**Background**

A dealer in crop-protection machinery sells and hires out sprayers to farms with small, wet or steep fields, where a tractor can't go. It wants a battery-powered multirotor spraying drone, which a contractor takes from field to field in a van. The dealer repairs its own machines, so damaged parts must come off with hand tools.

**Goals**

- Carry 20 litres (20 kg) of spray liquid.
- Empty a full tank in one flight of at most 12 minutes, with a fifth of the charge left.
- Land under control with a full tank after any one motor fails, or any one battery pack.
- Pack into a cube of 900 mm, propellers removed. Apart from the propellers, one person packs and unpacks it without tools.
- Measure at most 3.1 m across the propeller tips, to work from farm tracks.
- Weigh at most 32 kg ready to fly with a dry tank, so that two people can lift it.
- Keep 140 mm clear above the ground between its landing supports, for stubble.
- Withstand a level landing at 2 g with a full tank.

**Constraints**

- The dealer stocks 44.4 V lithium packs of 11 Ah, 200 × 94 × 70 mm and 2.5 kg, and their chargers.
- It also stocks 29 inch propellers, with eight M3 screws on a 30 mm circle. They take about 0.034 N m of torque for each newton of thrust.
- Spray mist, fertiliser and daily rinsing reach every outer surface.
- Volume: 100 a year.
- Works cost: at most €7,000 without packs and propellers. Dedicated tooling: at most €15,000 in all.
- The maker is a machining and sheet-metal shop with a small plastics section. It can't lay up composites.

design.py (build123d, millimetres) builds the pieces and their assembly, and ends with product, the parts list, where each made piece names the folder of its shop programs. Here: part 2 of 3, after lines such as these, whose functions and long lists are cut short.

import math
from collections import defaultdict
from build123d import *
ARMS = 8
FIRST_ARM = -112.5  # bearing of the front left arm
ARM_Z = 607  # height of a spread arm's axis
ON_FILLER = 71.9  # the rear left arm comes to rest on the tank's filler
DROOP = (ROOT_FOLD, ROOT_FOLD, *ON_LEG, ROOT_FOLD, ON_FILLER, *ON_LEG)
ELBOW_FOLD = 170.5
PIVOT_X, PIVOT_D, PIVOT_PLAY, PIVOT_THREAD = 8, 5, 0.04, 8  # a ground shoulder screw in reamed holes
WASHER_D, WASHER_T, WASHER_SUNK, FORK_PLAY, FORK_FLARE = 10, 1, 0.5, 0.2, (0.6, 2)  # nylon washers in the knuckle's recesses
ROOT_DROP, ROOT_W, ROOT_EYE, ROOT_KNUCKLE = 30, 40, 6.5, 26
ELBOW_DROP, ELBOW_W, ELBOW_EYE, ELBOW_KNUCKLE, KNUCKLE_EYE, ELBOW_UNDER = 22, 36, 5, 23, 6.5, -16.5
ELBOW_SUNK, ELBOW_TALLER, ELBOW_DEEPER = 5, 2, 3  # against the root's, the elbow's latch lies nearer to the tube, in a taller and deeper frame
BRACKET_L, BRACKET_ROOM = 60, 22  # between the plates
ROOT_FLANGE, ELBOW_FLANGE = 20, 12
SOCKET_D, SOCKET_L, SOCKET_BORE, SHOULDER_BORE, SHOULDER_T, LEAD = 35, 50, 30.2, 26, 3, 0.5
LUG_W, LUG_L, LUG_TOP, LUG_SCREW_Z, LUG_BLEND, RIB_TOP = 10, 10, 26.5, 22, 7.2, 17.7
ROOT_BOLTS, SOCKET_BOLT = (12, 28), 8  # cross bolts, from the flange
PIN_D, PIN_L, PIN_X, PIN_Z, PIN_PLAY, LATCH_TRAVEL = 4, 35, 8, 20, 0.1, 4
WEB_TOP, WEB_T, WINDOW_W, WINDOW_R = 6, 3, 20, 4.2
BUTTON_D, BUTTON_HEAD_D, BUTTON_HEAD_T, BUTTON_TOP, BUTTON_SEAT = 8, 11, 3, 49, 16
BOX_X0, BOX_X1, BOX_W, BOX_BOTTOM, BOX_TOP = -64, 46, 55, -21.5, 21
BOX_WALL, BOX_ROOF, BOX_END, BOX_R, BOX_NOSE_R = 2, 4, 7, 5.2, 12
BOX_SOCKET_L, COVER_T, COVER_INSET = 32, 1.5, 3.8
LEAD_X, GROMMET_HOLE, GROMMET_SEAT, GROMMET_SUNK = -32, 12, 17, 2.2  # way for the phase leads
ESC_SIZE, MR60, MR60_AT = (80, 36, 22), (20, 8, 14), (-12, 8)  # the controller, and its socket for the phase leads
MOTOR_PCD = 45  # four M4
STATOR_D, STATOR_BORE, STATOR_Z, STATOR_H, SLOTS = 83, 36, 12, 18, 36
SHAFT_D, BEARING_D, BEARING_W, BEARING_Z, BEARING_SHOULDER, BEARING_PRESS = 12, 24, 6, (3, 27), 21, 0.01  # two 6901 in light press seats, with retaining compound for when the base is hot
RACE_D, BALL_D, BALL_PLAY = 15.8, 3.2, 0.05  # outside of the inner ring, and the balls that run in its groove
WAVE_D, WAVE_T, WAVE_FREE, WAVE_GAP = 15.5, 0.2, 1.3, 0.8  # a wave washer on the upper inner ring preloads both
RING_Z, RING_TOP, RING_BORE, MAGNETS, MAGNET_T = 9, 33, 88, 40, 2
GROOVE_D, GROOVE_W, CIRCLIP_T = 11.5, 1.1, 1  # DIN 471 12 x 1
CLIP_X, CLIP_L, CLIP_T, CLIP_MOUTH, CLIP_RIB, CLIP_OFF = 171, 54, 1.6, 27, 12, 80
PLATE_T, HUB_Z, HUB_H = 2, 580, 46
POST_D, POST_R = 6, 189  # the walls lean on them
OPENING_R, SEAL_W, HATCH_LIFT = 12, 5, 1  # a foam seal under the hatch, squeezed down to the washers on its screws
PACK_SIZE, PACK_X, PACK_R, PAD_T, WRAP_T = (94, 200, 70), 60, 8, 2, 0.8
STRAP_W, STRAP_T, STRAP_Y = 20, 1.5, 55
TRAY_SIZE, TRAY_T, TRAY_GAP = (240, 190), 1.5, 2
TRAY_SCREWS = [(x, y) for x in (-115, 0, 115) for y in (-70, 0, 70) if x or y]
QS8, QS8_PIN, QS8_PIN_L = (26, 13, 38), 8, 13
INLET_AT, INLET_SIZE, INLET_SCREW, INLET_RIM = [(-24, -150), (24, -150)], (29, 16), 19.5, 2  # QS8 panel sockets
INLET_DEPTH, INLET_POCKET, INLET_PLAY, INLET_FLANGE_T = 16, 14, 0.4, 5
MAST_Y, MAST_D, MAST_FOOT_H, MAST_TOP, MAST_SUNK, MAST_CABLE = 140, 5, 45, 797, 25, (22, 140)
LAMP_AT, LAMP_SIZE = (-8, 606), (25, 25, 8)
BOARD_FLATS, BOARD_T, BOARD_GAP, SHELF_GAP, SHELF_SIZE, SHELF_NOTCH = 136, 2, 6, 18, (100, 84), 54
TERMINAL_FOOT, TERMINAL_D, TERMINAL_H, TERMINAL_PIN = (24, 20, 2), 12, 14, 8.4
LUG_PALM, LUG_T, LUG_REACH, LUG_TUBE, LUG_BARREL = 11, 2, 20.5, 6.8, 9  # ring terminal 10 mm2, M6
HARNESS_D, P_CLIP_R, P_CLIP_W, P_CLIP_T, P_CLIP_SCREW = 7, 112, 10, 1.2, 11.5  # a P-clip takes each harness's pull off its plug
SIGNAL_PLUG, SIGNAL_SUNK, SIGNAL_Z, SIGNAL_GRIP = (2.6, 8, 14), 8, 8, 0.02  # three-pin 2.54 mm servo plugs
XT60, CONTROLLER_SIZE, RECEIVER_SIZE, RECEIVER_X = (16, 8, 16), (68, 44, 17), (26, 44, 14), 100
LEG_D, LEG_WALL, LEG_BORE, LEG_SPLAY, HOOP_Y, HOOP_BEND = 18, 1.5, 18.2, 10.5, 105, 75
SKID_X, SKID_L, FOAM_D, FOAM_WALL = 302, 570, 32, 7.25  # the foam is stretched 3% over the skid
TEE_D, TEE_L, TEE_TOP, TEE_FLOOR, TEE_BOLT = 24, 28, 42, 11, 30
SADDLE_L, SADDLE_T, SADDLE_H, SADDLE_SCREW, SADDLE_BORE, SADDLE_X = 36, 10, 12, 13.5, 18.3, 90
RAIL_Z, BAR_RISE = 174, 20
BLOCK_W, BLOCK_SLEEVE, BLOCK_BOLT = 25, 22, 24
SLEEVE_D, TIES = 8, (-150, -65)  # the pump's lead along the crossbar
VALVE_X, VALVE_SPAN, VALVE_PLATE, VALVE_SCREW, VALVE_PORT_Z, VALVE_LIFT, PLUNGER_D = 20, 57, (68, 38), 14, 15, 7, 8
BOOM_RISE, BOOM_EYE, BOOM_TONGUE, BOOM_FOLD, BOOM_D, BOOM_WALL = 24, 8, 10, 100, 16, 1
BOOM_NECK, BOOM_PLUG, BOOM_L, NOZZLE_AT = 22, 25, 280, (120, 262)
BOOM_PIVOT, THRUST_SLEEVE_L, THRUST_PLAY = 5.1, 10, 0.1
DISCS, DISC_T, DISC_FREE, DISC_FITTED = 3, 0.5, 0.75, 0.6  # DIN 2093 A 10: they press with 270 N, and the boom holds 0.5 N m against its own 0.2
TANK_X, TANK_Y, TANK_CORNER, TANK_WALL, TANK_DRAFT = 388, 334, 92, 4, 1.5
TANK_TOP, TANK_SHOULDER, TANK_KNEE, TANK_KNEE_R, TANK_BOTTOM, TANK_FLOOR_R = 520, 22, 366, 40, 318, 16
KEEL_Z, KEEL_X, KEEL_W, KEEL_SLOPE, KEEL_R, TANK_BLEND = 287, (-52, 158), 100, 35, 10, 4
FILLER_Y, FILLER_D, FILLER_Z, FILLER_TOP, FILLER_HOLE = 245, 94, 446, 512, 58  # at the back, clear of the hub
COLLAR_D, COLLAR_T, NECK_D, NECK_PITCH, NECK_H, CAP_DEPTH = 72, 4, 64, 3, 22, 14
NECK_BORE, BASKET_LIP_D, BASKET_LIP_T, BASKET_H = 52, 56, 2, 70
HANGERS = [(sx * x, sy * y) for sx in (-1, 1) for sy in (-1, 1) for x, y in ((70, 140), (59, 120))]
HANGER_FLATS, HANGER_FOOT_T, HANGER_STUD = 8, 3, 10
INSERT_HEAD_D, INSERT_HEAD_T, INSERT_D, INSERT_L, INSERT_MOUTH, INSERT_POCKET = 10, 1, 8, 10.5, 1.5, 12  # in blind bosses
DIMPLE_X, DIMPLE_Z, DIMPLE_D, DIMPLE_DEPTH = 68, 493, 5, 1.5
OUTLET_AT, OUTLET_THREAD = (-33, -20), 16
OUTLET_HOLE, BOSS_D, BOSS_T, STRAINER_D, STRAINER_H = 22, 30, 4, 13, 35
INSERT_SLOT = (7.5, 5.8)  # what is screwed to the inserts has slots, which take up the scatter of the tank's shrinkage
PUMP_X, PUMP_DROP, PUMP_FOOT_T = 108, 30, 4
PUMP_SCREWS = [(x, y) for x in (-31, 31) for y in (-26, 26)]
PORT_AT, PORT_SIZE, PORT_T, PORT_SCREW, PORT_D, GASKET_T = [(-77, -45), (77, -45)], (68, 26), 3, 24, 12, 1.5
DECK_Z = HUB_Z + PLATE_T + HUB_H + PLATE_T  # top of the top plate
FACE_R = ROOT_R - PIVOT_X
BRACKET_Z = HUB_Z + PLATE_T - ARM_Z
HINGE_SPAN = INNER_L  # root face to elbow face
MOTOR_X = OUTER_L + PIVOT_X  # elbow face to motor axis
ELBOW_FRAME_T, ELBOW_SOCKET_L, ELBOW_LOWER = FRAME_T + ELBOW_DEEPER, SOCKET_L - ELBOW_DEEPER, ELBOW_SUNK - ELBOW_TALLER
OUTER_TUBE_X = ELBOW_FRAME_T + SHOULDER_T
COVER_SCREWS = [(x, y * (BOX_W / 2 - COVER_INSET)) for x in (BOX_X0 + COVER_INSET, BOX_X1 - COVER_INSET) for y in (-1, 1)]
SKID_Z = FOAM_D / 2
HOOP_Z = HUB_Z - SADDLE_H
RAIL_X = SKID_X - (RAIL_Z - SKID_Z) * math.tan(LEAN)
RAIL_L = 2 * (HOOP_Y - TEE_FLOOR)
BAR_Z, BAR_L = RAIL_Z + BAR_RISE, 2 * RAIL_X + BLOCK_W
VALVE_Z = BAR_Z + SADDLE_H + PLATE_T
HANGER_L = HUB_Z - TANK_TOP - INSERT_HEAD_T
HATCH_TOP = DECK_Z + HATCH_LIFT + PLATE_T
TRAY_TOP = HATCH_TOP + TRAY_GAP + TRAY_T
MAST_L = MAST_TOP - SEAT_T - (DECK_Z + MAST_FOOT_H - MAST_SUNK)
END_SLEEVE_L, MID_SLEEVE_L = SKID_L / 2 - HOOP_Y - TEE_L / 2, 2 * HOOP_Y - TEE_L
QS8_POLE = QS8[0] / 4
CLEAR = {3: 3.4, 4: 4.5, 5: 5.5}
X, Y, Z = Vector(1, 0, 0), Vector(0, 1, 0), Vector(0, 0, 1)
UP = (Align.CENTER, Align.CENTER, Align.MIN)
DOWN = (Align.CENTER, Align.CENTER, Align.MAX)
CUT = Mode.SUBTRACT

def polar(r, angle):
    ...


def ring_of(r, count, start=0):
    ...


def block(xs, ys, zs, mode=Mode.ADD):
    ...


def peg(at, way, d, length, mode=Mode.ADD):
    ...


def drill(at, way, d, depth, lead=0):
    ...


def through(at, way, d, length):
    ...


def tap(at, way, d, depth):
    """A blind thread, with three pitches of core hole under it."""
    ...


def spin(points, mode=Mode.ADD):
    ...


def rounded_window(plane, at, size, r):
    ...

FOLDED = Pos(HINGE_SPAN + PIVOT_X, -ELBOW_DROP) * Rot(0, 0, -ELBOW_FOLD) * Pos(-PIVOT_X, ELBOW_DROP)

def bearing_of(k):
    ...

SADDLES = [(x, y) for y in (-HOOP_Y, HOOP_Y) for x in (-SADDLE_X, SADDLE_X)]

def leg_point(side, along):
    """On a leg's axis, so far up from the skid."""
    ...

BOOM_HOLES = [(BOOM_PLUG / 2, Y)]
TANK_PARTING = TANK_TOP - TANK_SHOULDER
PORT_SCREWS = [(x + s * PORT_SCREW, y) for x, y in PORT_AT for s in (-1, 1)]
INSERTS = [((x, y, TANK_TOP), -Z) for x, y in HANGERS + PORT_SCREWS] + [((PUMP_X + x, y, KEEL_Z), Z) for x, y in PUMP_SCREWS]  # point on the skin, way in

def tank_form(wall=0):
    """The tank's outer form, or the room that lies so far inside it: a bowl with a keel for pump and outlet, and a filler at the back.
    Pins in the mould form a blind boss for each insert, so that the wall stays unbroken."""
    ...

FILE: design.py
def tank_holes():
    """Drilled after moulding: (point on the skin, way in, diameter)."""
    ports = [((x, y, TANK_TOP), -Z, PORT_D) for x, y in PORT_AT]
    return ports + [((0, FILLER_Y, FILLER_TOP), -Z, FILLER_HOLE), ((*OUTLET_AT, KEEL_Z), Z, OUTLET_HOLE)]


DIMPLES = [(s * DIMPLE_X, (TANK_PARTING - DIMPLE_Z) * math.tan(math.radians(TANK_DRAFT)) - TANK_Y / 2, DIMPLE_Z) for s in (-1, 1)]


def make_tank():
    with BuildPart() as part:
        add(tank_form())
        add(tank_form(TANK_WALL), mode=CUT)
        for at, way, d in tank_holes():
            drill(at, way, d, TANK_WALL + 1)
        for at in DIMPLES:  # they would lock the mould, and are spotted with a drill
            with Locations(Plane(at, z_dir=Y)):
                Cone(DIMPLE_D, 0, 2 * DIMPLE_DEPTH, mode=CUT)
    return part.part


def hanger_profile():
    r, foot = POST_D / 2, HANGER_FLATS / math.sqrt(3)
    return [(2, -HANGER_STUD), (2.5, LEAD - HANGER_STUD), (2.5, 0), (foot, 0), (foot, HANGER_FOOT_T), (r, HANGER_FOOT_T + 1), (r, HANGER_L - 0.3), (r - 0.3, HANGER_L)]


def make_hanger():
    """Turned from hexagon bar, whose flats stay on its foot for the spanner."""
    with BuildPart() as part:
        spin([(0, -HANGER_STUD), *hanger_profile(), (0, HANGER_L)])
        with BuildSketch():
            RegularPolygon(HANGER_FLATS / 2, 6, major_radius=False)
        extrude(amount=HANGER_L, both=True, mode=Mode.INTERSECT)
        tap((0, 0, HANGER_L), -Z, 3, 8)
    return part.part


def port_plate(thickness, screw_hole):
    with BuildPart() as part:
        with BuildSketch():
            SlotOverall(*PORT_SIZE)
            with GridLocations(2 * PORT_SCREW, 0, 2, 1):
                add(screw_hole, mode=CUT)
        extrude(amount=thickness)
    return part.part


def make_port_cover():
    """Closes one of the two rinsing ports in the tank's roof, and seats on the heads of two inserts"""
    return port_plate(PORT_T, SlotOverall(*INSERT_SLOT))


def make_port_gasket():
    """Closed-cell foam, squeezed by a third"""
    return port_plate(GASKET_T, Circle((INSERT_HEAD_D + 0.5) / 2))


# ---------------------------------------------------------------- bought units and standard parts


def make_cap_screw(d, length):
    head, key = {3: (5.5, 2.5), 4: (7, 3), 5: (8.5, 4)}[d]
    with BuildPart() as part:
        peg((0, 0, 0), Z, head, d)
        peg((0, 0, 0), -Z, d, length)
        with BuildSketch(Plane.XY.offset(d)):
            RegularPolygon(key / 2, 6, major_radius=False)
        extrude(amount=-0.55 * d, mode=CUT)
    return part.part


def make_button_screw(d, length):
    r, h = 0.95 * d, 0.55 * d
    with BuildPart() as part:
        spin([(0, -length), (d / 2, -length), (d / 2, 0), (r, 0), (r, 0.15 * h), (0.9 * r, 0.4 * h), (0.45 * r, h), (0, h)])
        with BuildSketch(Plane.XY.offset(h)):
            RegularPolygon(d / 3, 6, major_radius=False)
        extrude(amount=-0.6 * h, mode=CUT)
    return part.part


def make_pivot_screw(grip):
    """Its ground shoulder runs through both cheeks, so that no thread bears."""
    with BuildPart() as part:
        peg((0, 0, 0), Z, 9, 4)
        peg((0, 0, 0), -Z, PIVOT_D - PIVOT_PLAY, grip)
        chamfer(part.edges().sort_by(Axis.Z)[0], 0.2)
        peg((0, 0, -grip), -Z, 4, PIVOT_THREAD)
        with BuildSketch(Plane.XY.offset(4)):
            RegularPolygon(2.5 / 2, 6, major_radius=False)
        extrude(amount=-2.5, mode=CUT)
    return part.part


def make_disc_spring():
    """Drawn free."""
    cone = DISC_FREE - DISC_T
    with BuildPart() as part:
        spin([(WASHER_D / 2, 0), (WASHER_D / 2, DISC_T), (5.2 / 2, DISC_FREE), (5.2 / 2, cone)])
    return part.part


def make_wave_washer():
    """Three waves, drawn free."""
    wave = (WAVE_FREE - WAVE_T) / 2
    rims = [Edge.make_spline([(*polar(d / 2, a), wave + polar(wave, 3 * a)[0]) for a in range(0, 360, 10)], periodic=True) for d in (SHAFT_D + 0.2, WAVE_D)]
    with BuildPart() as part:
        extrude(Face.make_surface_from_curves(*rims), WAVE_T, dir=Z)
    return part.part


def make_p_clip():
    """Drawn closed: the harness runs along y, the screw stands at +x."""
    r, end = HARNESS_D / 2, P_CLIP_SCREW + P_CLIP_W / 2
    with BuildPart() as part:
        with BuildSketch(Plane.XZ):
            Rectangle(end, 2 * P_CLIP_T, align=(Align.MIN, Align.MIN))
            with Locations((0, r + P_CLIP_T)):
                Circle(r + P_CLIP_T)
                Circle(r, mode=CUT)
        extrude(amount=P_CLIP_W / 2, both=True)
        fillet(part.edges().filter_by(Axis.Z).group_by(Axis.X)[-1], 0.4 * P_CLIP_W)
        drill((P_CLIP_SCREW, 0, 0), Z, 4.4, 2 * P_CLIP_T)
    return part.part


def make_lock_nut(d):
    flats, hexagon, high = {3: (5.5, 2.4, 4), 4: (7, 3.2, 5), 5: (8, 4.7, 6.2)}[d]
    with BuildPart() as part:
        with BuildSketch():
            RegularPolygon(flats / 2, 6, major_radius=False)
        extrude(amount=hexagon)
        peg((0, 0, 0), Z, 0.9 * flats, high)
        drill((0, 0, 0), Z, d, high)
    return part.part


def make_ring(bore, d, length):
    with BuildPart() as part:
        peg((0, 0, 0), Z, d, length)
        drill((0, 0, 0), Z, bore, length)
    return part.part


def ball_row(r, mode=Mode.ADD):
    with Locations((0, 0, BEARING_W / 2)):
        Torus((SHAFT_D + BEARING_D) / 4, r, mode=mode)


def make_bearing_outer_ring():
    """One piece with its seals and its row of balls"""
    with BuildPart() as part:
        add(make_ring(RACE_D + 2 * BALL_PLAY, BEARING_D, BEARING_W))
        ball_row(BALL_D / 2)
    return part.part


def make_bearing_inner_ring():
    with BuildPart() as part:
        add(make_ring(SHAFT_D, RACE_D, BEARING_W))
        ball_row(BALL_D / 2 + BALL_PLAY, CUT)
    return part.part


def make_latch_pin():
    with BuildPart() as part:
        peg((0, 0, 0), Z, PIN_D, PIN_L)
        chamfer(part.edges().filter_by(GeomType.CIRCLE), 0.4)
    return part.part


def make_circlip():
    r = GROOVE_D / 2
    with BuildPart() as part:
        with BuildSketch():
            with Locations((0, 0.36)):
                Circle(r + 1.44)
            with Locations((0, -0.6 * r)):
                Rectangle(10, r, align=(Align.CENTER, Align.MAX))
            Circle(r + 3.3, mode=Mode.INTERSECT)
            Circle(r, mode=CUT)
            Rectangle(3.3, 2 * r, align=(Align.CENTER, Align.MAX), mode=CUT)
            with Locations((-3.35, -6.5), (3.35, -6.5)):
                Circle(0.85, mode=CUT)
        extrude(amount=CIRCLIP_T)
    return part.part


def make_grommet(hole, bore, t):
    """For a sheet that lies from z = 0 down to -t."""
    with BuildPart() as part:
        for z in (0, -2 * t):
            peg((0, 0, z), Z, hole + 2 * t, t)
        fillet(part.edges().filter_by(GeomType.CIRCLE), 0.4 * t)
        peg((0, 0, 0), -Z, hole, t)
        drill((0, 0, t), -Z, bore, 3 * t)
        fillet([e for e in part.edges().filter_by(GeomType.CIRCLE) if abs(e.radius - bore / 2) < 0.01], 0.2 * t)
    return part.part


def make_tube_plug(d, wall):
    with BuildPart() as part:
        peg((0, 0, 0), Z, d, 3)
        fillet(part.edges().sort_by(Axis.Z)[-1], 1.2)
        peg((0, 0, 0), -Z, d - 2 * wall - 2.4, 11)
        for z in (-2, -4.5, -7, -9.5):
            peg((0, 0, z), Z, d - 2 * wall + 0.06, 0.9)
    return part.part


def make_tank_insert():
    """M5; z = 0 is the tank's skin. Its knurl, 0.4 larger than the pocket that it melts into, is left off"""
    with BuildPart() as part:
        peg((0, 0, 0), Z, INSERT_HEAD_D, INSERT_HEAD_T)
        peg((0, 0, 0), -Z, INSERT_D, INSERT_L)
        drill((0, 0, INSERT_HEAD_T), -Z, 5, INSERT_HEAD_T + INSERT_L)
        drill((0, 0, INSERT_HEAD_T), -Z, CLEAR[5], INSERT_HEAD_T + INSERT_MOUTH)
    return part.part


def make_case(size, r=3):
    with BuildPart() as part:
        extrude(rounded_window(Plane.XY, (0, 0), size[:2], r), size[2])
        chamfer(part.edges().group_by(Axis.Z)[-1], 0.8)
    return part.part


def make_mast():
    with BuildPart() as part:
        peg((0, 0, 0), Z, MAST_D, MAST_L)
    return part.part


def signal_sockets():
    """On the flight controller's sides, (point, way out): four for the arms at each end, then receiver, lamp, flow meter, board and antenna."""
    x, y = CONTROLLER_SIZE[0] / 2, CONTROLLER_SIZE[1] / 2
    arms = [((math.copysign(x, c), 18 * s, SIGNAL_Z), X * math.copysign(1, c)) for c, s in ring_of(1, ARMS, FIRST_ARM)]
    return [*arms, ((x, 0, SIGNAL_Z), X), ((0, -y, SIGNAL_Z), -Y), *(((u, y, SIGNAL_Z), Y) for u in (-20, 0, 20))]


def make_flight_controller():
    with BuildPart() as part:
        add(make_case(CONTROLLER_SIZE))
        with Locations(*(Plane(at, x_dir=Z.cross(way), z_dir=way) for at, way in signal_sockets())):
            Box(*(s - SIGNAL_GRIP for s in SIGNAL_PLUG[:2]), SIGNAL_SUNK, align=DOWN, mode=CUT)
    return part.part


def make_signal_plug():
    with BuildPart() as part:
        with BuildSketch() as flat:
            Rectangle(*SIGNAL_PLUG[:2])
            chamfer(flat.vertices().group_by(Axis.X)[-1], 0.6)
        extrude(amount=SIGNAL_PLUG[2])
    return part.part


def make_power_terminal():
    """Soldered to the board by its foot and pin; z = 0 is the board's top."""
    with BuildPart() as part:
        extrude(rounded_window(Plane.XY, (0, 0), TERMINAL_FOOT[:2], 1), TERMINAL_FOOT[2])
        peg((0, 0, 0), Z, TERMINAL_D, TERMINAL_H)
        peg((0, 0, 0), -Z, TERMINAL_PIN - 0.2, BOARD_T)
        drill((0, 0, TERMINAL_H), -Z, 6, TERMINAL_H - 3)
    return part.part


def make_ring_terminal():
    """The palm lies on z = 0, the wire leaves along +x."""
    neck = LUG_REACH - LUG_BARREL
    with BuildPart() as part:
        with BuildSketch():
            Circle(LUG_PALM / 2)
            Rectangle(neck, LUG_TUBE, align=(Align.MIN, Align.CENTER))
            Circle(6.4 / 2, mode=CUT)
        extrude(amount=LUG_T)
        peg((neck - 1, 0, LUG_TUBE / 2), X, LUG_TUBE - 0.2, LUG_BARREL + 1)
        drill((LUG_REACH, 0, LUG_TUBE / 2), -X, 4.8, LUG_BARREL)
    return part.part


def make_cable_tie():
    """Round the crossbar and the sleeve that lies on its -y side."""
    apart, t, width = (LEG_D + SLEEVE_D) / 2, 1.2, 3.6
    slope = math.degrees(math.acos((LEG_D - SLEEVE_D) / 2 / apart))
    with BuildPart() as part:
        with BuildSketch(Plane.YZ):
            for grow, mode in ((t, Mode.ADD), (0, CUT)):
                circles = (((0, 0), LEG_D / 2 + grow), ((-apart, 0), SLEEVE_D / 2 + grow))
                for at, r in circles:
                    with Locations(at):
                        Circle(r, mode=mode)
                Polygon(*(Vector(at) + polar(r, 180 + s * slope) for s in (-1, 1) for at, r in circles[::-s]), align=None, mode=mode)
        extrude(amount=width / 2, both=True)
        block((-3, 3), (-2.5, 2.5), (-LEG_D / 2 - 4.5, -LEG_D / 2 - 0.3))
    return part.part


def make_status_lamp():
    with BuildPart() as part:
        add(make_case(LAMP_SIZE))
        with Locations((0, 0, LAMP_SIZE[2])):
            Cone(3.5, 2, 1.5, align=UP)
    return part.part


def make_antenna_base():
    with BuildPart() as part:
        spin([(0, 0), (21, 0), (27.5, 5), (27.5, 7), (0, 7)])
    return part.part


def make_antenna_dome():
    with BuildPart() as part:
        with BuildSketch(Plane.XZ):
            with BuildLine():
                Polyline((0, 20), (0, 7), (27.5, 7))
                TangentArc((0, 20), (27.5, 7), tangent=(1, 0))
            make_face()
        revolve(axis=Axis.Z)
    return part.part


def pack_block(inset):
    with BuildPart() as part:
        with Locations((0, 0, PACK_SIZE[2] / 2)):
            Box(*(s - 2 * inset for s in PACK_SIZE))
        fillet(part.edges(), PACK_R - inset)
    return part.part


def make_pack_cells():
    """The stack of pouches, whose taped edges show through the wrap's open ends."""
    with BuildPart() as part:
        add(pack_block(WRAP_T))
        with Locations((0, WRAP_T - PACK_SIZE[1] / 2, PACK_SIZE[2] / 2)), GridLocations(4.5, 0, 16, 1):
            Box(1, 1, PACK_SIZE[2] - 2 * PACK_R - 2, mode=CUT)
    return part.part


def make_pack_wrap():
    with BuildPart() as part:
        add(pack_block(0))
        add(pack_block(WRAP_T), mode=CUT)
        with BuildSketch(Plane.XZ):
            with Locations((0, PACK_SIZE[2] / 2 - 3)):
                Ellipse(38, 23)
        extrude(amount=PACK_SIZE[1], both=True, mode=CUT)
    return part.part


def make_strap():
    """Round the pack and under the tray; z = 0 is the pack's underside."""
    low = -PAD_T - TRAY_T
    with BuildPart() as part:
        with BuildSketch(Plane.XZ) as loop:
            with Locations((0, low)):
                Rectangle(PACK_SIZE[0], PACK_SIZE[2] - low, align=(Align.CENTER, Align.MIN))
            fillet(loop.vertices().group_by(Axis.Y)[-1], PACK_R)
            inside = loop.sketch
            offset(amount=STRAP_T)
            add(inside, mode=CUT)
        extrude(amount=STRAP_W / 2, both=True)
    return part.part


def make_plug(w, t, length):
    """A keyed two-pole plug along +z, with one side bevelled."""
    with BuildPart() as part:
        with BuildSketch() as flat:
            Rectangle(w, t)
            chamfer(flat.vertices().group_by(Axis.X)[-1], t / 4)
        extrude(amount=length)
        for s in (-1, 1):
            drill((s * w / 4, 0, length), -Z, t / 2, length / 3)
    return part.part


def make_arm_plug():
    with BuildPart() as part:
        add(make_plug(*XT60))
        for s in (-1, 1):
            peg((s * XT60[0] / 4, 0, 0), -Z, XT60[1] / 2, 5)
    return part.part


def make_phase_plug():
    with BuildPart() as part:
        add(make_case(MR60, 2))
        for s in (-1, 0, 1):
            peg((s * MR60[0] / 3, 0, 0), -Z, MR60[1] / 2, 5)
    return part.part


def make_pack_plug():
    with BuildPart() as part:
        add(make_plug(*QS8))
        for s in (-1, 1):
            drill((s * QS8_POLE, 0, QS8[2]), -Z, QS8_PIN, INLET_POCKET)
    return part.part


def make_pack_inlet():
    """QS8 panel socket, keyed by a bevel beside its plus pole; its flange lies under the plate, at z = 0."""
    mouth = PLATE_T + INLET_RIM
    with BuildPart() as part:
        extrude(rounded_window(Plane.XY.offset(mouth), (0, 0), INLET_SIZE, 1), -mouth - INLET_DEPTH)
        extrude(rounded_window(Plane.XY, (0, 0), (2 * INLET_SCREW + 8, INLET_SIZE[1] + 3), 3), -INLET_FLANGE_T)
        with BuildSketch(Plane.XY.offset(mouth)) as pocket:
            Rectangle(QS8[0] + INLET_PLAY, QS8[1] + INLET_PLAY)
            chamfer(pocket.vertices().group_by(Axis.X)[0], QS8[1] / 4)
        extrude(amount=-INLET_POCKET, mode=CUT)
        for s in (-1, 1):
            peg((s * QS8_POLE, 0, mouth - INLET_POCKET), Z, QS8_PIN, QS8_PIN_L)
            drill((s * INLET_SCREW, 0, 0), -Z, 3, INLET_FLANGE_T)
    return part.part


def make_filler_collar():
    """Spun into its hole until the flange melts on."""
    with BuildPart() as part:
        peg((0, 0, 0), Z, COLLAR_D, COLLAR_T)
        peg((0, 0, 0), Z, NECK_D, NECK_H)
        peg((0, 0, 0), -Z, FILLER_HOLE - 0.4, TANK_WALL)
        through((0, 0, 0), Z, NECK_BORE, 2 * NECK_H)
        drill((0, 0, NECK_H), -Z, BASKET_LIP_D + 0.5, BASKET_LIP_T + 0.5)
    return part.part


def make_filler_basket():
    """It hangs by its lip, at z = 0. The mesh in its four windows is left off"""
    top, foot, lip = NECK_BORE / 2 - 0.5, NECK_BORE / 2 - 4, BASKET_LIP_D / 2
    with BuildPart() as part:
        spin([(0, -BASKET_H), (foot, -BASKET_H), (top, 0), (lip, 0), (lip, BASKET_LIP_T), (top - 1.5, BASKET_LIP_T), (foot - 1.5, 1.5 - BASKET_H), (0, 1.5 - BASKET_H)])
        for plane in (Plane.XZ, Plane.YZ):
            extrude(rounded_window(plane, (0, 24 - BASKET_H), (26, 40), 3), NECK_BORE, both=True, mode=CUT)
    return part.part


def make_filler_cap():
    """Vented, with its gasket; z = 0 is the neck's rim."""
    with BuildPart() as part:
        spin([(0, 0), (NECK_D / 2, 0), (NECK_D / 2, -CAP_DEPTH), (NECK_D / 2 + 4, -CAP_DEPTH), (NECK_D / 2 + 4, 2), (NECK_D / 2 + 2, 4), (0, 4)])
        with Locations((0, 0, -CAP_DEPTH)), PolarLocations(NECK_D / 2 + 5.5, 16):
            Cylinder(2.5, 20, align=UP, mode=CUT)
        drill((0, 0, 0), Z, 1.5, 4)
    return part.part


def make_outlet_boss():
    """Spun in from outside, like the filler's neck; z = 0 is the tank's skin."""
    with BuildPart() as part:
        peg((0, 0, 0), -Z, BOSS_D, BOSS_T)
        peg((0, 0, 0), Z, OUTLET_HOLE - 0.4, TANK_WALL)
        through((0, 0, 0), Z, OUTLET_THREAD, BOSS_D)
    return part.part


def make_outlet_nipple():
    """It screws in from outside against its FKM washer, and comes out to drain the tank and to clean its strainer.
    The mesh in the strainer's windows is left off"""
    with BuildPart() as part:
        peg((0, 0, -BOSS_T), -Z, 26, 1.5)
        with BuildSketch(Plane.XY.offset(-BOSS_T)):
            RegularPolygon(22 / 2, 6, major_radius=False)
        extrude(amount=BOSS_T - 11)
        peg((0, 0, TANK_WALL), -Z, OUTLET_THREAD, TANK_WALL + BOSS_T)
        peg((0, 0, 0), -Z, 14, 18)
        peg((0, 0, TANK_WALL), Z, STRAINER_D, STRAINER_H)
        drill((0, 0, TANK_WALL + STRAINER_H - 1), -Z, STRAINER_D - 2, STRAINER_H - 1)
        extrude(rounded_window(Plane.XZ, (0, TANK_WALL + STRAINER_H / 2 - 1), (9, STRAINER_H - 3), 1), STRAINER_D, both=True, mode=CUT)
        through((0, 0, 0), Z, 9, 40)
    return part.part


def make_outlet_elbow():
    with BuildPart() as part:
        peg((0, 0, -11), -Z, 20, 17)
        with Locations((0, 0, -28)):
            Sphere(9.9)
        peg((0, 0, -28), Y, 19, 28)
        drill((0, 0, -11), -Z, 14, 7)
        drill((0, 0, -11), -Z, 9, 19)
        drill((0, -2, -28), Y, 9.5, 30)
    return part.part


def make_pump():
    """Motor toward -y, diaphragm head with inlet (+x) and outlet (-x) behind; z = 0 is the top of its foot."""
    axis = -PUMP_DROP
    with BuildPart() as part:
        extrude(rounded_window(Plane.XY, (0, 0), (76, 66), 5), -PUMP_FOOT_T)
        block((-14, 14), (-30, 30), (axis, 0))
        peg((0, -52, axis), Y, 46, 4)
        peg((0, -48, axis), Y, 50, 86)
        extrude(rounded_window(Plane.XZ.offset(-38), (0, axis), (56, 56), 12), -36)
        peg((-40, 60, axis), X, 17, 80)
        drill((-40, 60, axis), X, 9, 80)
        drill((0, -44, axis), Y, 30.4, 74)
        drill((0, -52, axis), Y, 6.1, 102)
        drill((0, 40, axis), Y, 34, 10)
        with BuildSketch():
            for x, y in PUMP_SCREWS:
                with Locations((x, y)):
                    SlotOverall(*INSERT_SLOT, rotation=math.degrees(math.atan2(y, x)))
        extrude(amount=-PUMP_FOOT_T, mode=CUT)
    return part.part


def make_pump_rotor():
    """Armature, shaft and wobble plate"""
    with BuildPart() as part:
        peg((0, -51, -PUMP_DROP), Y, 6, 96)
        peg((0, -43.9, -PUMP_DROP), Y, 29.6, 73.8)
        peg((0, 43.5, -PUMP_DROP), (0.05, 1, 0), 30, 3)
    return part.part


def make_spray_valve():
    """Solenoid valve and flow meter: one inlet behind, an outlet to each side."""
    with BuildPart() as part:
        extrude(rounded_window(Plane.XY, (0, 0), (38, 36), 6), 24)
        spin([(0, 24), (12, 24), (12, 29), (7, 33), (0, 33)])
        for x, y in ring_of(19, 4, 45):
            peg((x, y, 20), Z, 7, 9)
        peg((-26, 0, VALVE_PORT_Z), X, 14, 52)
        peg((0, 0, VALVE_PORT_Z), Y, 14, 28)
        through((0, 0, VALVE_PORT_Z), X, 6, 52)
        drill((0, 0, VALVE_PORT_Z), Y, 6, 28)
        drill((0, 0, VALVE_PORT_Z - PLUNGER_D / 2), Z, PLUNGER_D + 0.05, PLUNGER_D + VALVE_LIFT)
        for s in (-1, 1):
            drill((0, s * VALVE_SCREW, 0), Z, 3, 7)
    return part.part


def make_valve_plunger():
    with BuildPart() as part:
        peg((0, 0, VALVE_PORT_Z - PLUNGER_D / 2), Z, PLUNGER_D, PLUNGER_D)
    return part.part


def make_nozzle(last=False):
    """Clamp ring, tee (on the last one an elbow), drip valve and cone tip; it sprays toward -z"""
    with BuildPart() as part:
        spin([(0, -5), (6.5, -5), (6.5, -33), (9, -33), (9, -41), (4, -45), (0, -45)])
        peg((-7.5, 0, 0), X, BOOM_D + 6, 15)
        peg((-16, 0, -19), X, 11, 23 if last else 32)
        peg((0, 0, -26), Y, 12, 18)
        through((0, 0, 0), X, BOOM_D, 15)
        drill((-16, 0, -19), X, 6, 19 if last else 32)
        drill((0, 0, -19), -Z, 4, 22)
        drill((0, 0, -19), -Z, 1, 26)
    return part.part


# ---------------------------------------------------------------- where each copy goes, and in which order

places, bodies = defaultdict(list), defaultdict(list, frame=[])
joins, joints, stops, springs, drives, cables, order = [], [], [], [], [], [], []


def point(frame, at=(0, 0, 0)):
    return [round(v, 3) for v in (frame * Pos(at)).position]


def heading(frame, way):
    return [round(v, 6) for v in ((frame * Pos(Vector(way).normalized())).position - frame.position)]


def facing(at, way):
    return Plane(at, z_dir=way).location


def axes(at, x, z):
    return Plane(at, x_dir=x, z_dir=z).location


def fit(piece, frame, body="frame"):
    places[piece].append(frame)
    bodies[body].append(name := f"{piece}-{len(places[piece])}")
    return name


def step(names, frame=Pos(), way=None, travel=0):
    return {"put": [names] if isinstance(names, str) else names, **({"from": heading(frame, way), "travel": travel} if way else {})}


def put(steps, piece, frame, body="frame", way=None, travel=0):
    """Places a copy, which comes along one of its own axes."""
    steps.append(step(name := fit(piece, frame, body), frame, way, travel))
    return name


def group(name, steps):
    order.append({"group": name, "steps": steps})
    return "@" + name


def screws(steps, piece, frame, spots, way, body="frame"):
    """Screws of one kind, their heads toward way."""
    names = [fit(piece, frame * facing(at, way), body) for at in spots]
    steps.append(step(names, frame, way, int(piece.rpartition("x")[2]) + 3))
    return names


def bolt(steps, piece, frame, at, way, grip, body="frame"):
    """A through bolt with its lock nut, centred on at."""
    screws(steps, piece, frame, [Vector(at) + way * grip / 2], way, body)
    put(steps, "Lock nut " + piece.split()[-1][:2], frame * facing(Vector(at) - way * grip / 2, -way), body, Z, 12)


def pivot_washers(steps, frame, at, knuckle, body):
    for s in (-1, 1):
        put(steps, "Pivot washer", frame * facing(Vector(at) + s * Y * (knuckle / 2 - WASHER_SUNK), s * Y), body, Z, 5)


def pivot(steps, frame, at, width, body):
    """The nut locks against the screw's shoulder, and leaves the knuckle free."""
    screw = put(steps, f"Pivot screw {PIVOT_D}x{width}", frame * facing(Vector(at) + Y * width / 2, Y), body, Z, width + PIVOT_THREAD + 3)
    behind = frame * facing(Vector(at) - Y * width / 2, -Y)
    put(steps, "Washer M4", behind, body, Z, 12)
    put(steps, "Lock nut M4", behind * Pos(0, 0, 0.8), body, Z, 12)
    return screw

def friction_pivot(steps, frame, boom):
    """The bolt's disc springs push the sleeve, and so squeeze the boom's tongue between two nylon washers. The bolt lies along z."""
    half = BOOM_TONGUE / 2
    put(steps, "Pivot washer", frame * Pos(0, 0, -half - WASHER_T), way=Z, travel=BLOCK_W)
    steps.append(boom)
    washer = put(steps, "Pivot washer", frame * Pos(0, 0, half), way=Z, travel=BLOCK_W / 2)
    put(steps, "Thrust sleeve", frame * Pos(0, 0, half + WASHER_T), way=Z, travel=BLOCK_W / 2)
    stack = half + WASHER_T + THRUST_SLEEVE_L
    for k in range(DISCS):
        disc = frame * Pos(0, 0, stack + (k + 0.5) * DISC_FITTED) * Rot(180 * k, 0, 0) * Pos(0, 0, -DISC_FREE / 2)
        steps.append(step(fit("Disc spring", disc), frame, Z, 5))
    head = stack + DISCS * DISC_FITTED
    bolt(steps, "Pivot bolt M5x40", frame, (0, 0, (head - BLOCK_W / 2) / 2), Z, head + BLOCK_W / 2)
    return washer


def cable(d, finish, *legs):
    """Each leg is a body, its frame, a point and a heading."""
    cables.append({"d": d, "finish": finish, "through": [[body, point(frame, at), heading(frame, way)] for body, frame, at, way in legs]})


def lead(d, finish, *legs):
    cable(d, finish, *(("frame", Pos(), at, way) for at, way in legs))


def latch(steps, name, frame, half, body):
    spring = put(steps, "Latch spring", frame * Pos(PIN_X, 0, WEB_TOP), body, -X, 16)
    button = put(steps, "Latch button", frame * Pos(PIN_X, 0, 0), name, Z, 35)
    pin = put(steps, "Latch pin", frame * facing((PIN_X, -PIN_L / 2, PIN_Z), Y), name, Z, 42)
    joins.append([pin, button, "press"])
    joints.append({"name": name, "type": "slide", "on": body, "moves": name, "at": point(frame, (PIN_X, 0, PIN_Z)), "axis": heading(frame, -Z), "range": [0, LATCH_TRAVEL]})
    stops.extend({"joint": name, "at": at, "between": [pin, half]} for at in (0, LATCH_TRAVEL))
    springs.append({"copy": spring, "from": [body, point(frame, (PIN_X, 0, WEB_TOP))], "to": [name, point(frame, (PIN_X, 0, BUTTON_SEAT))]})


def clamp_tube(steps, frame, length, socket, arm_tube, body):
    screws(steps, "Screw M3x10", frame, [(length - LUG_L / 2, LUG_W / 2, LUG_SCREW_Z)], Y, body)
    joins.append([socket, arm_tube, "clamp"])


def plug_tube(steps, piece, frame, into, body="frame"):
    joins.append([put(steps, piece, frame, body, Z, 13), into, "press"])  # its ribs are larger, and fold over in the tube


def grommet(steps, piece, frame, sheet, body="frame", travel=8):
    joins.append([put(steps, piece, frame, body, Z, travel), sheet, "snap"])


def build_motor(n, frame, outer):
    rotor, bell, steps = f"rotor {n}", [], []
    cap = put(bell, "Motor cap", frame, rotor)
    shaft = put(bell, "Motor shaft", frame, rotor, Z, 45)
    magnets = put(bell, "Magnet ring", frame, rotor, -Z, 40)
    put(bell, "Wave washer", frame * Pos(0, 0, RING_TOP + (WAVE_GAP - WAVE_FREE) / 2), rotor, -Z, 40)
    base = put(steps, "Motor base", frame, outer)
    for z, way in zip(BEARING_Z, (-Z, Z)):
        rings = [fit("Bearing outer ring", frame * Pos(0, 0, z), outer), fit("Bearing inner ring", frame * Pos(0, 0, z), rotor)]
        steps.append(step(rings, frame, way, 12))
        joins.append([rings[0], base, "press"])
    stator = put(steps, "Stator", frame, outer, Z, 30)
    steps.append(step(group(f"bell {n}", bell), frame, Z, 40))
    joins.append([put(steps, "Circlip", frame * Pos(0, 0, BEARING_Z[0] - CIRCLIP_T), rotor, -Z, 8), shaft, "snap"])
    joins.extend([[shaft, cap, "press"], [magnets, cap, "glue"], [stator, base, "glue"]])
    joints.append({"name": rotor, "type": "hinge", "on": outer, "moves": rotor, "at": point(frame), "axis": heading(frame, Z if n % 2 else -Z)})
    drives.append({"joint": rotor, "by": [stator, magnets], "rated": 3.2, "peak": 4.8, "speed": 5330 * 6, "brake": False})  # 0.08 N m/A at 40 and 60 A
    return group(f"motor {n}", steps)


def build_arm(k):
    n = k + 1
    inner, outer, root, elbow, clip = (f"{word} {n}" for word in ("inner arm", "outer arm", "root", "elbow", "clip"))
    face = Rot(0, 0, bearing_of(k)) * Pos(FACE_R, 0, ARM_Z)
    at_bracket = face * Rot(0, 0, 180)
    at_inner = face * Pos(PIVOT_X, 0, -ROOT_DROP) * Rot(0, DROOP[k], 0) * Pos(-PIVOT_X, 0, ROOT_DROP)
    at_fork = at_inner * axes((HINGE_SPAN, 0, 0), -X, Y)
    at_outer = at_inner * FOLDED
    at_knuckle = at_outer * axes((0, 0, 0), X, Y)
    at_box = at_outer * Pos(MOTOR_X, 0, 0)

    steps, cover = [], []
    housing = put(steps, "Motor housing", at_box, outer)
    grommet(steps, "Plate grommet", at_box * Pos(LEAD_X, 0, BOX_TOP - GROMMET_SUNK + 0.1), housing, outer)
    steps.append(step(build_motor(n, at_box * Pos(0, 0, BOX_TOP), outer), at_box, Z, 10))
    screws(steps, "Screw M4x10", at_box, [(x, y, BOX_TOP - BOX_ROOF) for x, y in ring_of(MOTOR_PCD / 2, 4, 45)], -Z, outer)
    outer_tube = put(steps, "Outer tube", at_outer * Pos(OUTER_TUBE_X, 0, 0), outer, -X, 45)
    bolt(steps, "Bolt M3x40", at_box, (BOX_X0 - SOCKET_BOLT, 0, 0), -Y, SOCKET_D, outer)
    clamp_tube(steps, at_box * axes((BOX_X0, 0, 0), -X, -Z), BOX_SOCKET_L, housing, outer_tube, outer)
    lid = put(cover, "Housing cover", at_box * Pos(0, 0, BOX_BOTTOM - COVER_T), outer)
    joins.append([put(cover, "Speed controller", at_box * Pos(0, 0, BOX_BOTTOM), outer, Z, 10), lid, "glue"])  # thermal tape
    at_plug = at_box * axes((*MR60_AT, BOX_BOTTOM + ESC_SIZE[2] + MR60[1] / 2), Y, X)
    joins.append([put(cover, "Phase plug", at_plug, outer, Z, 8), f"Speed controller-{n}", "press"])  # plugged in, and held by its sprung contacts
    steps.append(step(group(f"cover {n}", cover), at_box, -Z, 40))
    screws(steps, "Screw M3x6", at_box, [(x, y, BOX_BOTTOM - COVER_T) for x, y in COVER_SCREWS], -Z, outer)
    knuckle = put(steps, "Elbow knuckle", at_knuckle, outer, -X, 55)
    bolt(steps, "Bolt M3x40", at_knuckle, (ELBOW_FRAME_T + SOCKET_BOLT, 0, (RIB_TOP - SOCKET_D / 2) / 2), -Z, RIB_TOP + SOCKET_D / 2, outer)
    clamp_tube(steps, at_knuckle * Pos(ELBOW_FRAME_T, 0, 0), ELBOW_SOCKET_L, knuckle, outer_tube, outer)
    pivot_washers(steps, at_knuckle, (PIVOT_X, 0, -ELBOW_DROP), ELBOW_KNUCKLE, outer)
    latch(steps, f"elbow latch {n}", at_knuckle * Pos(0, 0, -ELBOW_SUNK), knuckle, outer)
    outer_arm = group(outer, steps)

    steps = []
    bracket = put(steps, "Root bracket", at_bracket)
    latch(steps, f"root latch {n}", at_bracket, bracket, "frame")
    root_end = group(f"bracket {n}", steps)

    # The root socket is bonded with epoxy as well as bolted. It cures, and the three clamps are tightened, on a jig that sets the motor upright
    steps = []
    inner_tube = put(steps, "Inner tube", at_inner * Pos(SHOULDER_T, 0, 0), inner)
    joins.append([socket := put(steps, "Root socket", at_inner, inner, -X, 75), inner_tube, "glue"])
    for x in ROOT_BOLTS:
        bolt(steps, "Bolt M3x40", at_inner, (ROOT_FLANGE + x, 0, 0), -Y, SOCKET_D, inner)
    fork = put(steps, "Elbow fork", at_fork, inner, -X, 65)
    bolt(steps, "Bolt M3x40", at_fork, (ELBOW_FLANGE + SOCKET_BOLT, 0, (RIB_TOP - SOCKET_D / 2) / 2), -Z, RIB_TOP + SOCKET_D / 2, inner)
    clamp_tube(steps, at_fork * Pos(ELBOW_FLANGE, 0, 0), SOCKET_L, fork, inner_tube, inner)
    pivot_washers(steps, at_inner, (PIVOT_X, 0, -ROOT_DROP), ROOT_KNUCKLE, inner)
    steps.append(step(root_end, face, -X, 40))
    pivot(steps, face, (PIVOT_X, 0, -ROOT_DROP), ROOT_W, "frame")
    steps.append(step(outer_arm, at_inner, -Y, 40))
    elbow_screw = pivot(steps, at_fork, (-PIVOT_X, 0, -ELBOW_DROP), ELBOW_W, inner)
    put(steps, "Transport clip", at_inner, clip, Z, 30)

    # Spread, each hinge is held by its latch, which clicks in by itself and is pressed only to fold. Folded, an arm hangs on its stop
    # and its elbow is held by the clip. Between these it swings freely, and the hand carries it: 9 N m at the root, or 12 N at the motor.
    joints.append({"name": root, "type": "hinge", "on": "frame", "moves": inner, "at": point(face, (PIVOT_X, 0, -ROOT_DROP)), "axis": heading(face, -Y), "range": [0, DROOP[k]], "after": {f"root latch {n}": LATCH_TRAVEL}})
    if k % 2:  # every other arm is held part way up while the elbows swing
        joints[-1]["holds_by"] = "hand"
    joints.append({"name": clip, "type": "slide", "on": inner, "moves": clip, "at": point(at_inner, (CLIP_X, 0, 0)), "axis": heading(at_inner, Z), "range": [0, CLIP_OFF], "loose": True})
    joints.append({"name": elbow, "type": "hinge", "on": inner, "moves": outer, "at": point(at_fork, (-PIVOT_X, 0, -ELBOW_DROP)), "axis": heading(at_inner, Z), "range": [0, ELBOW_FOLD], "after": {root: DROOP[k], f"root latch {n}": LATCH_TRAVEL, f"elbow latch {n}": LATCH_TRAVEL}})
    stops.append({"joint": root, "at": DROOP[k], "between": [socket, bracket]})
    rests = {3: [fork, "Bolt M3x30-4"], 4: [elbow_screw, "Tee-2"], 6: [lid, "Tank-1"], 7: [fork, "Bolt M3x30-13"], 8: [elbow_screw, "Tee-6"]}  # on the legs and the filler
    stops.append({"joint": root, "at": 0, "between": rests.get(n, [socket, bracket])})
    stops.extend({"joint": elbow, "at": at, "between": [knuckle, fork]} for at in (0, ELBOW_FOLD))

    # The harness, in its braided sleeve, is the speed controller's own lead. It lies beside the cross bolts and loops over both open hinges.
    # As a hinge shuts, its loop slides over the chamfers into hub and tubes and lies there in a wave
    board_z, clip_z, low = BRACKET_Z + BOARD_GAP + BOARD_T + XT60[1] / 2, BRACKET_Z + P_CLIP_T + HARNESS_D / 2, -6
    cable(HARNESS_D, "black fabric", ("frame", face, (BOARD_FLATS / 2 + XT60[2] - FACE_R, 0, board_z), X), *(("frame", face, (P_CLIP_R + s * P_CLIP_W / 2 - FACE_R, 0, clip_z), X) for s in (-1, 1)),
          ("frame", face, (-BRACKET_L, 0, low), X), ("frame", face, (-1, 0, low), X),
          (inner, at_inner, (1, 0, low), X), (inner, at_inner, (80, 0, low), X), (inner, at_inner, (HINGE_SPAN - 60, 2, low), X), (inner, at_inner, (HINGE_SPAN - 1, 7, low), X),
          (inner, at_inner, (HINGE_SPAN + PIVOT_X + 27, 8 - ELBOW_DROP, low), -Y),
          (outer, at_outer, (1, -10, low), X), (outer, at_outer, (OUTER_TUBE_X, -7, low), X), (outer, at_outer, (90, -1, low), X), (outer, at_box, (BOX_X0 - 20, 0, low), X), (outer, at_box, (-ESC_SIZE[0] / 2, 0, low), X))
    # The phase leads lie in a loop over the controller: the cover comes 70 mm off before their plug is pulled
    level = BOX_BOTTOM + ESC_SIZE[2] + MR60[1] / 2
    for s, (dx, dy) in zip((-1, 0, 1), ring_of(1.9, 3)):
        out, back = MR60_AT[1] + s * MR60[0] / 3, -20 - 3 * s
        way = [((MR60_AT[0] + MR60[2], out, level), X), ((10 + (out - back) / 2, (out + back) / 2, level), -Y), ((-8, back, level), -X), ((LEAD_X + 2 - 3 * s, -10, level), (-0.2, 1, 0)),
               ((LEAD_X + dx, dy, BOX_TOP - 6), Z), ((LEAD_X + dx, dy, BOX_TOP + STATOR_Z - 3.5), Z)]
        cable(3, "black rubber", *((outer, at_box, at, heads) for at, heads in way))
    return group(f"arm {n}", steps)


def build_tank():
    steps, top = [], TANK_TOP + INSERT_HEAD_T
    tank = put(steps, "Tank", Pos())
    for way in (-Z, Z):
        inserts = [fit("Tank insert", facing(at, -way)) for at, into in INSERTS if into == way]
        steps.append(step(inserts, Pos(), -way, 15))
        joins.extend([insert, tank, "press"] for insert in inserts)  # pressed in hot, since the shop's roto moulds hold no inserts
    steps.append(step([fit("Hanger", Pos(x, y, top)) for x, y in HANGERS], Pos(), Z, 16))
    for piece, z in (("Port gasket", TANK_TOP), ("Port cover", top)):
        steps.append(step([fit(piece, Pos(x, y, z)) for x, y in PORT_AT], Pos(), Z, 10))
    screws(steps, "Screw M5x12", Pos(), [(x, y, top + PORT_T) for x, y in PORT_SCREWS], Z)

    filler, outlet = Pos(0, FILLER_Y, FILLER_TOP), Pos(*OUTLET_AT, KEEL_Z)
    joins.append([collar := put(steps, "Filler collar", filler, way=Z, travel=10), tank, "weld"])
    joins.append([put(steps, "Outlet boss", outlet, way=-Z, travel=10), tank, "weld"])
    nipple = put(steps, "Outlet nipple", outlet, way=-Z, travel=STRAINER_H + 12)
    joins.append([put(steps, "Outlet elbow", outlet, way=-Z, travel=12), nipple, "press"])  # pushed on over an O-ring, and held by its collet
    joins.append([put(steps, "Filler basket", filler * Pos(0, 0, NECK_H - BASKET_LIP_T - 0.5), way=Z, travel=BASKET_H + 5), collar, "rests"])
    cap = put(steps, "Filler cap", filler * Pos(0, 0, NECK_H), "filler cap", Z, CAP_DEPTH + 2)
    n = DROOP.index(ON_FILLER) + 1
    joints.append({"name": "filler cap", "type": "screw", "pitch": NECK_PITCH, "on": "frame", "moves": "filler cap", "at": point(filler), "axis": [0, 0, 1], "range": [0, 360 * CAP_DEPTH / NECK_PITCH], "comes_out": True, "holds_by": [cap, collar],
                   "after": {f"root latch {n}": LATCH_TRAVEL, f"root {n}": ON_FILLER}})

    foot = Pos(PUMP_X, 0, KEEL_Z - INSERT_HEAD_T)
    pump = [fit("Pump", foot), fit("Pump rotor", foot, "pump")]
    steps.append(step(pump, foot, -Z, 10))
    screws(steps, "Screw M5x12", foot, [(x, y, -PUMP_FOOT_T) for x, y in PUMP_SCREWS], -Z)
    joints.append({"name": "pump", "type": "hinge", "on": "frame", "moves": "pump", "at": point(foot, (0, 0, -PUMP_DROP)), "axis": [0, 1, 0]})
    drives.append({"joint": "pump", "by": pump, "rated": 0.15, "peak": 0.4, "speed": 3000 * 6, "brake": False})
    return group("tank", steps)


def build_side(i, main):
    """Rail with boom, and skid; both are slid up the legs of that side."""
    side, boom = Rot(0, 0, 180 * i), f"boom {i + 1}"
    up = leg_point(1, 1) - leg_point(1, 0)
    at_block = side * Pos(RAIL_X, 0, BAR_Z)
    at_boom = at_block * Pos(0, 0, BOOM_RISE) * Rot(0, -BOOM_FOLD, 0)

    steps = []
    knuckle = put(steps, "Boom knuckle", at_boom, boom)
    boom_tube = put(steps, "Boom", at_boom * Pos(BOOM_NECK, 0, 0), boom, X, 30)
    bolt(steps, "Bolt M3x22", at_boom, (BOOM_NECK + BOOM_HOLES[0][0], 0, 0), Y, BOOM_D, boom)
    for x, nozzle in zip(NOZZLE_AT, ("Nozzle", "End nozzle")):
        joins.append([put(steps, nozzle, at_boom * Pos(x, 0, 0), boom, X, BOOM_L - x + 20), boom_tube, "clamp"])
    plug_tube(steps, "Boom plug", at_boom * facing((BOOM_L, 0, 0), X), boom_tube, boom)
    spray = group(boom, steps)

    steps = []
    put(steps, "Side rail", side * axes((RAIL_X, -RAIL_L / 2, RAIL_Z), Y, up))
    cross = put(steps, "Cross block", at_block, way=Y, travel=RAIL_L)
    bolt(steps, "Bolt M3x30", at_block, (0, 0, -BAR_RISE), X, BLOCK_W)
    tees = [side * axes((RAIL_X, s * HOOP_Y, RAIL_Z), up.cross(-s * Y), -s * Y) for s in (-1, 1)]
    for tee in tees:
        put(steps, "Tee", tee, way=-Z, travel=35)
        bolt(steps, "Bolt M3x30", tee, (0, 0, TEE_BOLT), -Y, TEE_D)
    washer = friction_pivot(steps, at_block * facing((0, 0, BOOM_RISE), Y), step(spray, at_block, Z, 25))
    main.append(step(group(f"rail {i + 1}", steps), side, -up, 520))
    for s, tee in zip((1, -1), tees):
        put(main, "Lock nut M3", tee * axes((-s * TEE_D / 2, 0, 0), Y, -s * X), way=-X, travel=80)  # from below: the elbow lies before it
        screws(main, "Bolt M3x30", tee, [(s * TEE_D / 2, 0, 0)], s * X)

    steps = []
    at_skid = side * axes((SKID_X, -SKID_L / 2, SKID_Z), Y, up)
    skid = put(steps, "Skid", at_skid)
    sleeves = [put(steps, "Middle sleeve", at_skid * Pos((SKID_L - MID_SLEEVE_L) / 2, 0, 0), way=X, travel=400)]
    tees = [side * axes((SKID_X, s * HOOP_Y, SKID_Z), Y.cross(up), up) for s in (-1, 1)]
    for s, tee in zip((-1, 1), tees):
        put(steps, "Tee", tee, way=s * Y, travel=220)
        bolt(steps, "Bolt M3x30", tee, (0, 0, 0), X, TEE_D)
        sleeves.append(put(steps, "End sleeve", at_skid * Pos((SKID_L - END_SLEEVE_L) * (s > 0), 0, 0), way=s * X, travel=180))
    joins.extend([sleeve, skid, "press"] for sleeve in sleeves)  # stretched on
    for x, way in ((0, -X), (SKID_L, X)):
        plug_tube(steps, "Leg tube plug", at_skid * facing((x, 0, 0), way), skid)
    main.append(step(group(f"skid {i + 1}", steps), side, -up, 40))
    for s, tee in zip((-1, 1), tees):
        bolt(main, "Bolt M3x30", tee, (0, 0, TEE_BOLT), s * Y, TEE_D)

    beside = [k for k in range(ARMS) if math.cos(math.radians(bearing_of(k) - 180 * i)) > 0.9]
    raised = {name: value for k in beside for name, value in ((f"root latch {k + 1}", LATCH_TRAVEL), (f"root {k + 1}", DROOP[k]))}
    joints.append({"name": boom, "type": "hinge", "on": "frame", "moves": boom, "at": point(at_boom), "axis": heading(side, Y), "range": [0, BOOM_FOLD], "after": raised, "holds_by": [washer, knuckle]})
    stops.extend({"joint": boom, "at": at, "between": [knuckle, cross]} for at in (0, BOOM_FOLD))

    valve_port = (26 + (VALVE_X if i == 0 else -VALVE_X), 0, VALVE_Z + VALVE_PORT_Z)
    cable(8, "clear", ("frame", side, valve_port, X), ("frame", side, (180, -14, 226), (1, -0.2, 0)), ("frame", side, (RAIL_X, -36, 212), (1, 0, -0.1)), ("frame", side, (RAIL_X + 44, -18, 244), (-0.1, 0.3, 1)),
          (boom, at_boom, (NOZZLE_AT[0] - 16, 0, -19), X))
    cable(8, "clear", (boom, at_boom, (NOZZLE_AT[0] + 16, 0, -19), X), (boom, at_boom, (NOZZLE_AT[1] - 16, 0, -19), X))
    return at_block


def bolt_saddles(steps, frame, spots, aside=0):
    """Two bolts from below through each saddle and its plate; aside: how far round the plate's edge the nuts are brought."""
    for x, y in spots:
        for s in (-1, 1):
            bolt(steps, "Bolt M4x35", frame, (x, y + s * SADDLE_SCREW, PLATE_T / 2 - SADDLE_H), -Z, 2 * SADDLE_H + PLATE_T)
            if aside:
                steps[-1] = {"put": steps[-1]["put"], "path": [[0, 0, 10], [0, s * aside, 0], [0, 0, -200]]}


def build_hoop(y, main):
    steps, spots = [], [at for at in SADDLES if at[1] == y]
    hoop = put(steps, "Leg hoop", Pos(0, y, 0))
    for x, _ in spots:
        steps.append({"put": [saddle := fit("Saddle", Pos(x, y, HOOP_Z))], "along": hoop})
        joins.append([saddle, hoop, "clamp"])
    main.append(step(group(hoop.lower(), steps), Pos(), -Z, 480))
    bolt_saddles(main, Pos(0, 0, HUB_Z), spots)


def build_crossbar(blocks, main):
    """The bar is pushed through both cross blocks and the valve's saddles."""
    on_bar, spots = Pos(VALVE_X, 0, VALVE_Z - PLATE_T), [(s * VALVE_SPAN / 2, 0) for s in (-1, 1)]
    collars = [fit("Saddle", on_bar * Pos(x, y, -SADDLE_H)) for x, y in spots]
    main.append(step(collars, on_bar, -Z, 200))
    crossbar = put(main, "Crossbar", Pos(-BAR_L / 2, 0, BAR_Z), way=X, travel=BAR_L + 80)
    joins.extend([collar, crossbar, "clamp"] for collar in collars)
    for at_block in blocks:
        joins.append([plug := fit("Leg tube plug", at_block * facing((BLOCK_W / 2, 0, 0), X)), crossbar, "press"])
        main.append(step(plug, at_block, X, 100))
        bolt(main, "Bolt M3x30", at_block, (-BLOCK_BOLT, 0, 0), Y, BLOCK_W)
    for x in TIES:
        main.append({"put": [tie := fit("Cable tie", Pos(x, 0, BAR_Z))], "in_place": "tied"})
        joins.append([tie, crossbar, "tie"])

    steps = []
    put(steps, "Valve plate", on_bar)
    valve = [fit("Spray valve", on_bar * Pos(0, 0, PLATE_T)), fit("Valve plunger", on_bar * Pos(0, 0, PLATE_T), "valve")]
    steps.append(step(valve, on_bar, Z, 10))
    screws(steps, "Screw M3x8", on_bar, [(0, s * VALVE_SCREW, 0) for s in (-1, 1)], -Z)
    main.append({"put": [group("valve", steps)], "path": [[0, 0, 5], [0, 60, 0], [0, 0, -200]]})
    bolt_saddles(main, on_bar, spots, aside=40)
    joints.append({"name": "valve", "type": "slide", "on": "frame", "moves": "valve", "at": point(on_bar), "axis": [0, 0, 1], "range": [0, VALVE_LIFT]})
    drives.append({"joint": "valve", "by": valve, "rated": 3, "peak": 12, "speed": 200, "brake": False})  # at the start and the end of its stroke


def build_deck():
    """The top plate with the pack sockets and the antenna."""
    steps, deck = [], Pos(0, 0, DECK_Z - PLATE_T)
    plate = put(steps, "Top plate", deck)
    grommet(steps, "Plate grommet", deck * facing(MAST_CABLE, -Z), plate)
    steps.append(step([fit("Pack inlet", deck * Pos(at)) for at in INLET_AT], deck, -Z, 10))
    screws(steps, "Screw M3x6", deck, [(x + s * INLET_SCREW, y, PLATE_T) for x, y in INLET_AT for s in (-1, 1)], Z)
    foot = put(steps, "Mast foot", Pos(0, MAST_Y, DECK_Z), way=Z, travel=10)
    screws(steps, "Screw M4x10", deck, [(0, MAST_Y, 0)], -Z)
    mast = put(steps, "Mast", Pos(0, MAST_Y, DECK_Z + MAST_FOOT_H - MAST_SUNK), way=Z, travel=30)
    seat = put(steps, "Antenna seat", Pos(0, MAST_Y, MAST_TOP), way=Z, travel=15)
    puck = [fit(piece, Pos(0, MAST_Y, MAST_TOP)) for piece in ("Antenna base", "Antenna dome")]
    steps.append(step(puck, deck, Z, 10))
    joins.extend([[mast, foot, "glue"], [seat, mast, "glue"], [puck[0], seat, "glue"]])  # the antenna sits on foam tape
    return group("deck", steps)


def build_packs():
    steps, under = [], DECK_Z + HATCH_LIFT
    hatch = put(steps, "Hatch", Pos(0, 0, under))
    joins.append([put(steps, "Hatch seal", Pos(0, 0, under - GASKET_T), way=-Z, travel=10), hatch, "glue"])
    steps.append(step([fit("Tray spacer", Pos(x, y, HATCH_TOP)) for x, y in TRAY_SCREWS], Pos(), Z, 10))
    tray = put(steps, "Pack tray", Pos(0, 0, TRAY_TOP - TRAY_T), way=Z, travel=10)
    for x, y in TRAY_SCREWS:
        bolt(steps, "Bolt M3x12", Pos(), (x, y, (TRAY_TOP + under) / 2), Z, TRAY_TOP - under)
    for x in (-PACK_X, PACK_X):
        joins.append([put(steps, "Pack pad", Pos(x, 0, TRAY_TOP), way=Z, travel=10), tray, "glue"])
        seat = Pos(x, 0, TRAY_TOP + PAD_T)
        pack = [fit("Pack wrap", seat), fit("Pack cells", seat)]
        steps.append(step(pack, seat, Z, 10))
        for y in (-STRAP_Y, STRAP_Y):
            steps.append({"put": [strap := fit("Strap", seat * Pos(0, y, 0))], "in_place": "threaded"})
            joins.append([strap, pack[0], "tie"])  # drawn tight and closed by hook and loop
    return group("packs", steps)


def build_pack_leads(main):
    front, z = -PACK_SIZE[1] / 2, TRAY_TOP + PAD_T + 42
    for x, over, plug, down, small in ((-PACK_X, (-119, -196, 642), (-133, -238, 586), (-0.15, -0.1, -1), (-29, -132, 650)), (PACK_X, (40, -190, 645), (54, -240, 616), (0.35, -0.35, -1), (104, -140, 648))):
        at_plug = axes(plug, Vector(down).cross(X if x < 0 else Y), down)
        main.append(step(fit("Pack plug", at_plug), Pos(), Z, 150))
        for s, colour in ((1, "#e0432c plastic"), (-1, "black rubber")):
            cable(6, colour, ("frame", Pos(), (x - 30 + 3 * s, front, z + 3 * s), (0, -1, -0.1)), ("frame", Pos(), Vector(over) + (3.5 * s, 0, 1 + s), (down[0], -0.8, -0.8)), ("frame", at_plug, (s * QS8_POLE, 0, 0), Z))
        at_small = axes(small, X, (0, -0.6, -0.8))
        main.append(step(fit("Balance plug", at_small), Pos(), Z, 100))
        for s in (-1, 0, 1):
            cable(2, "#d03a3a plastic", ("frame", Pos(), (x + 30 + 2 * s, front, z), (0, -1, -0.2)), ("frame", at_small, (4 * s, 0, 0), Z))
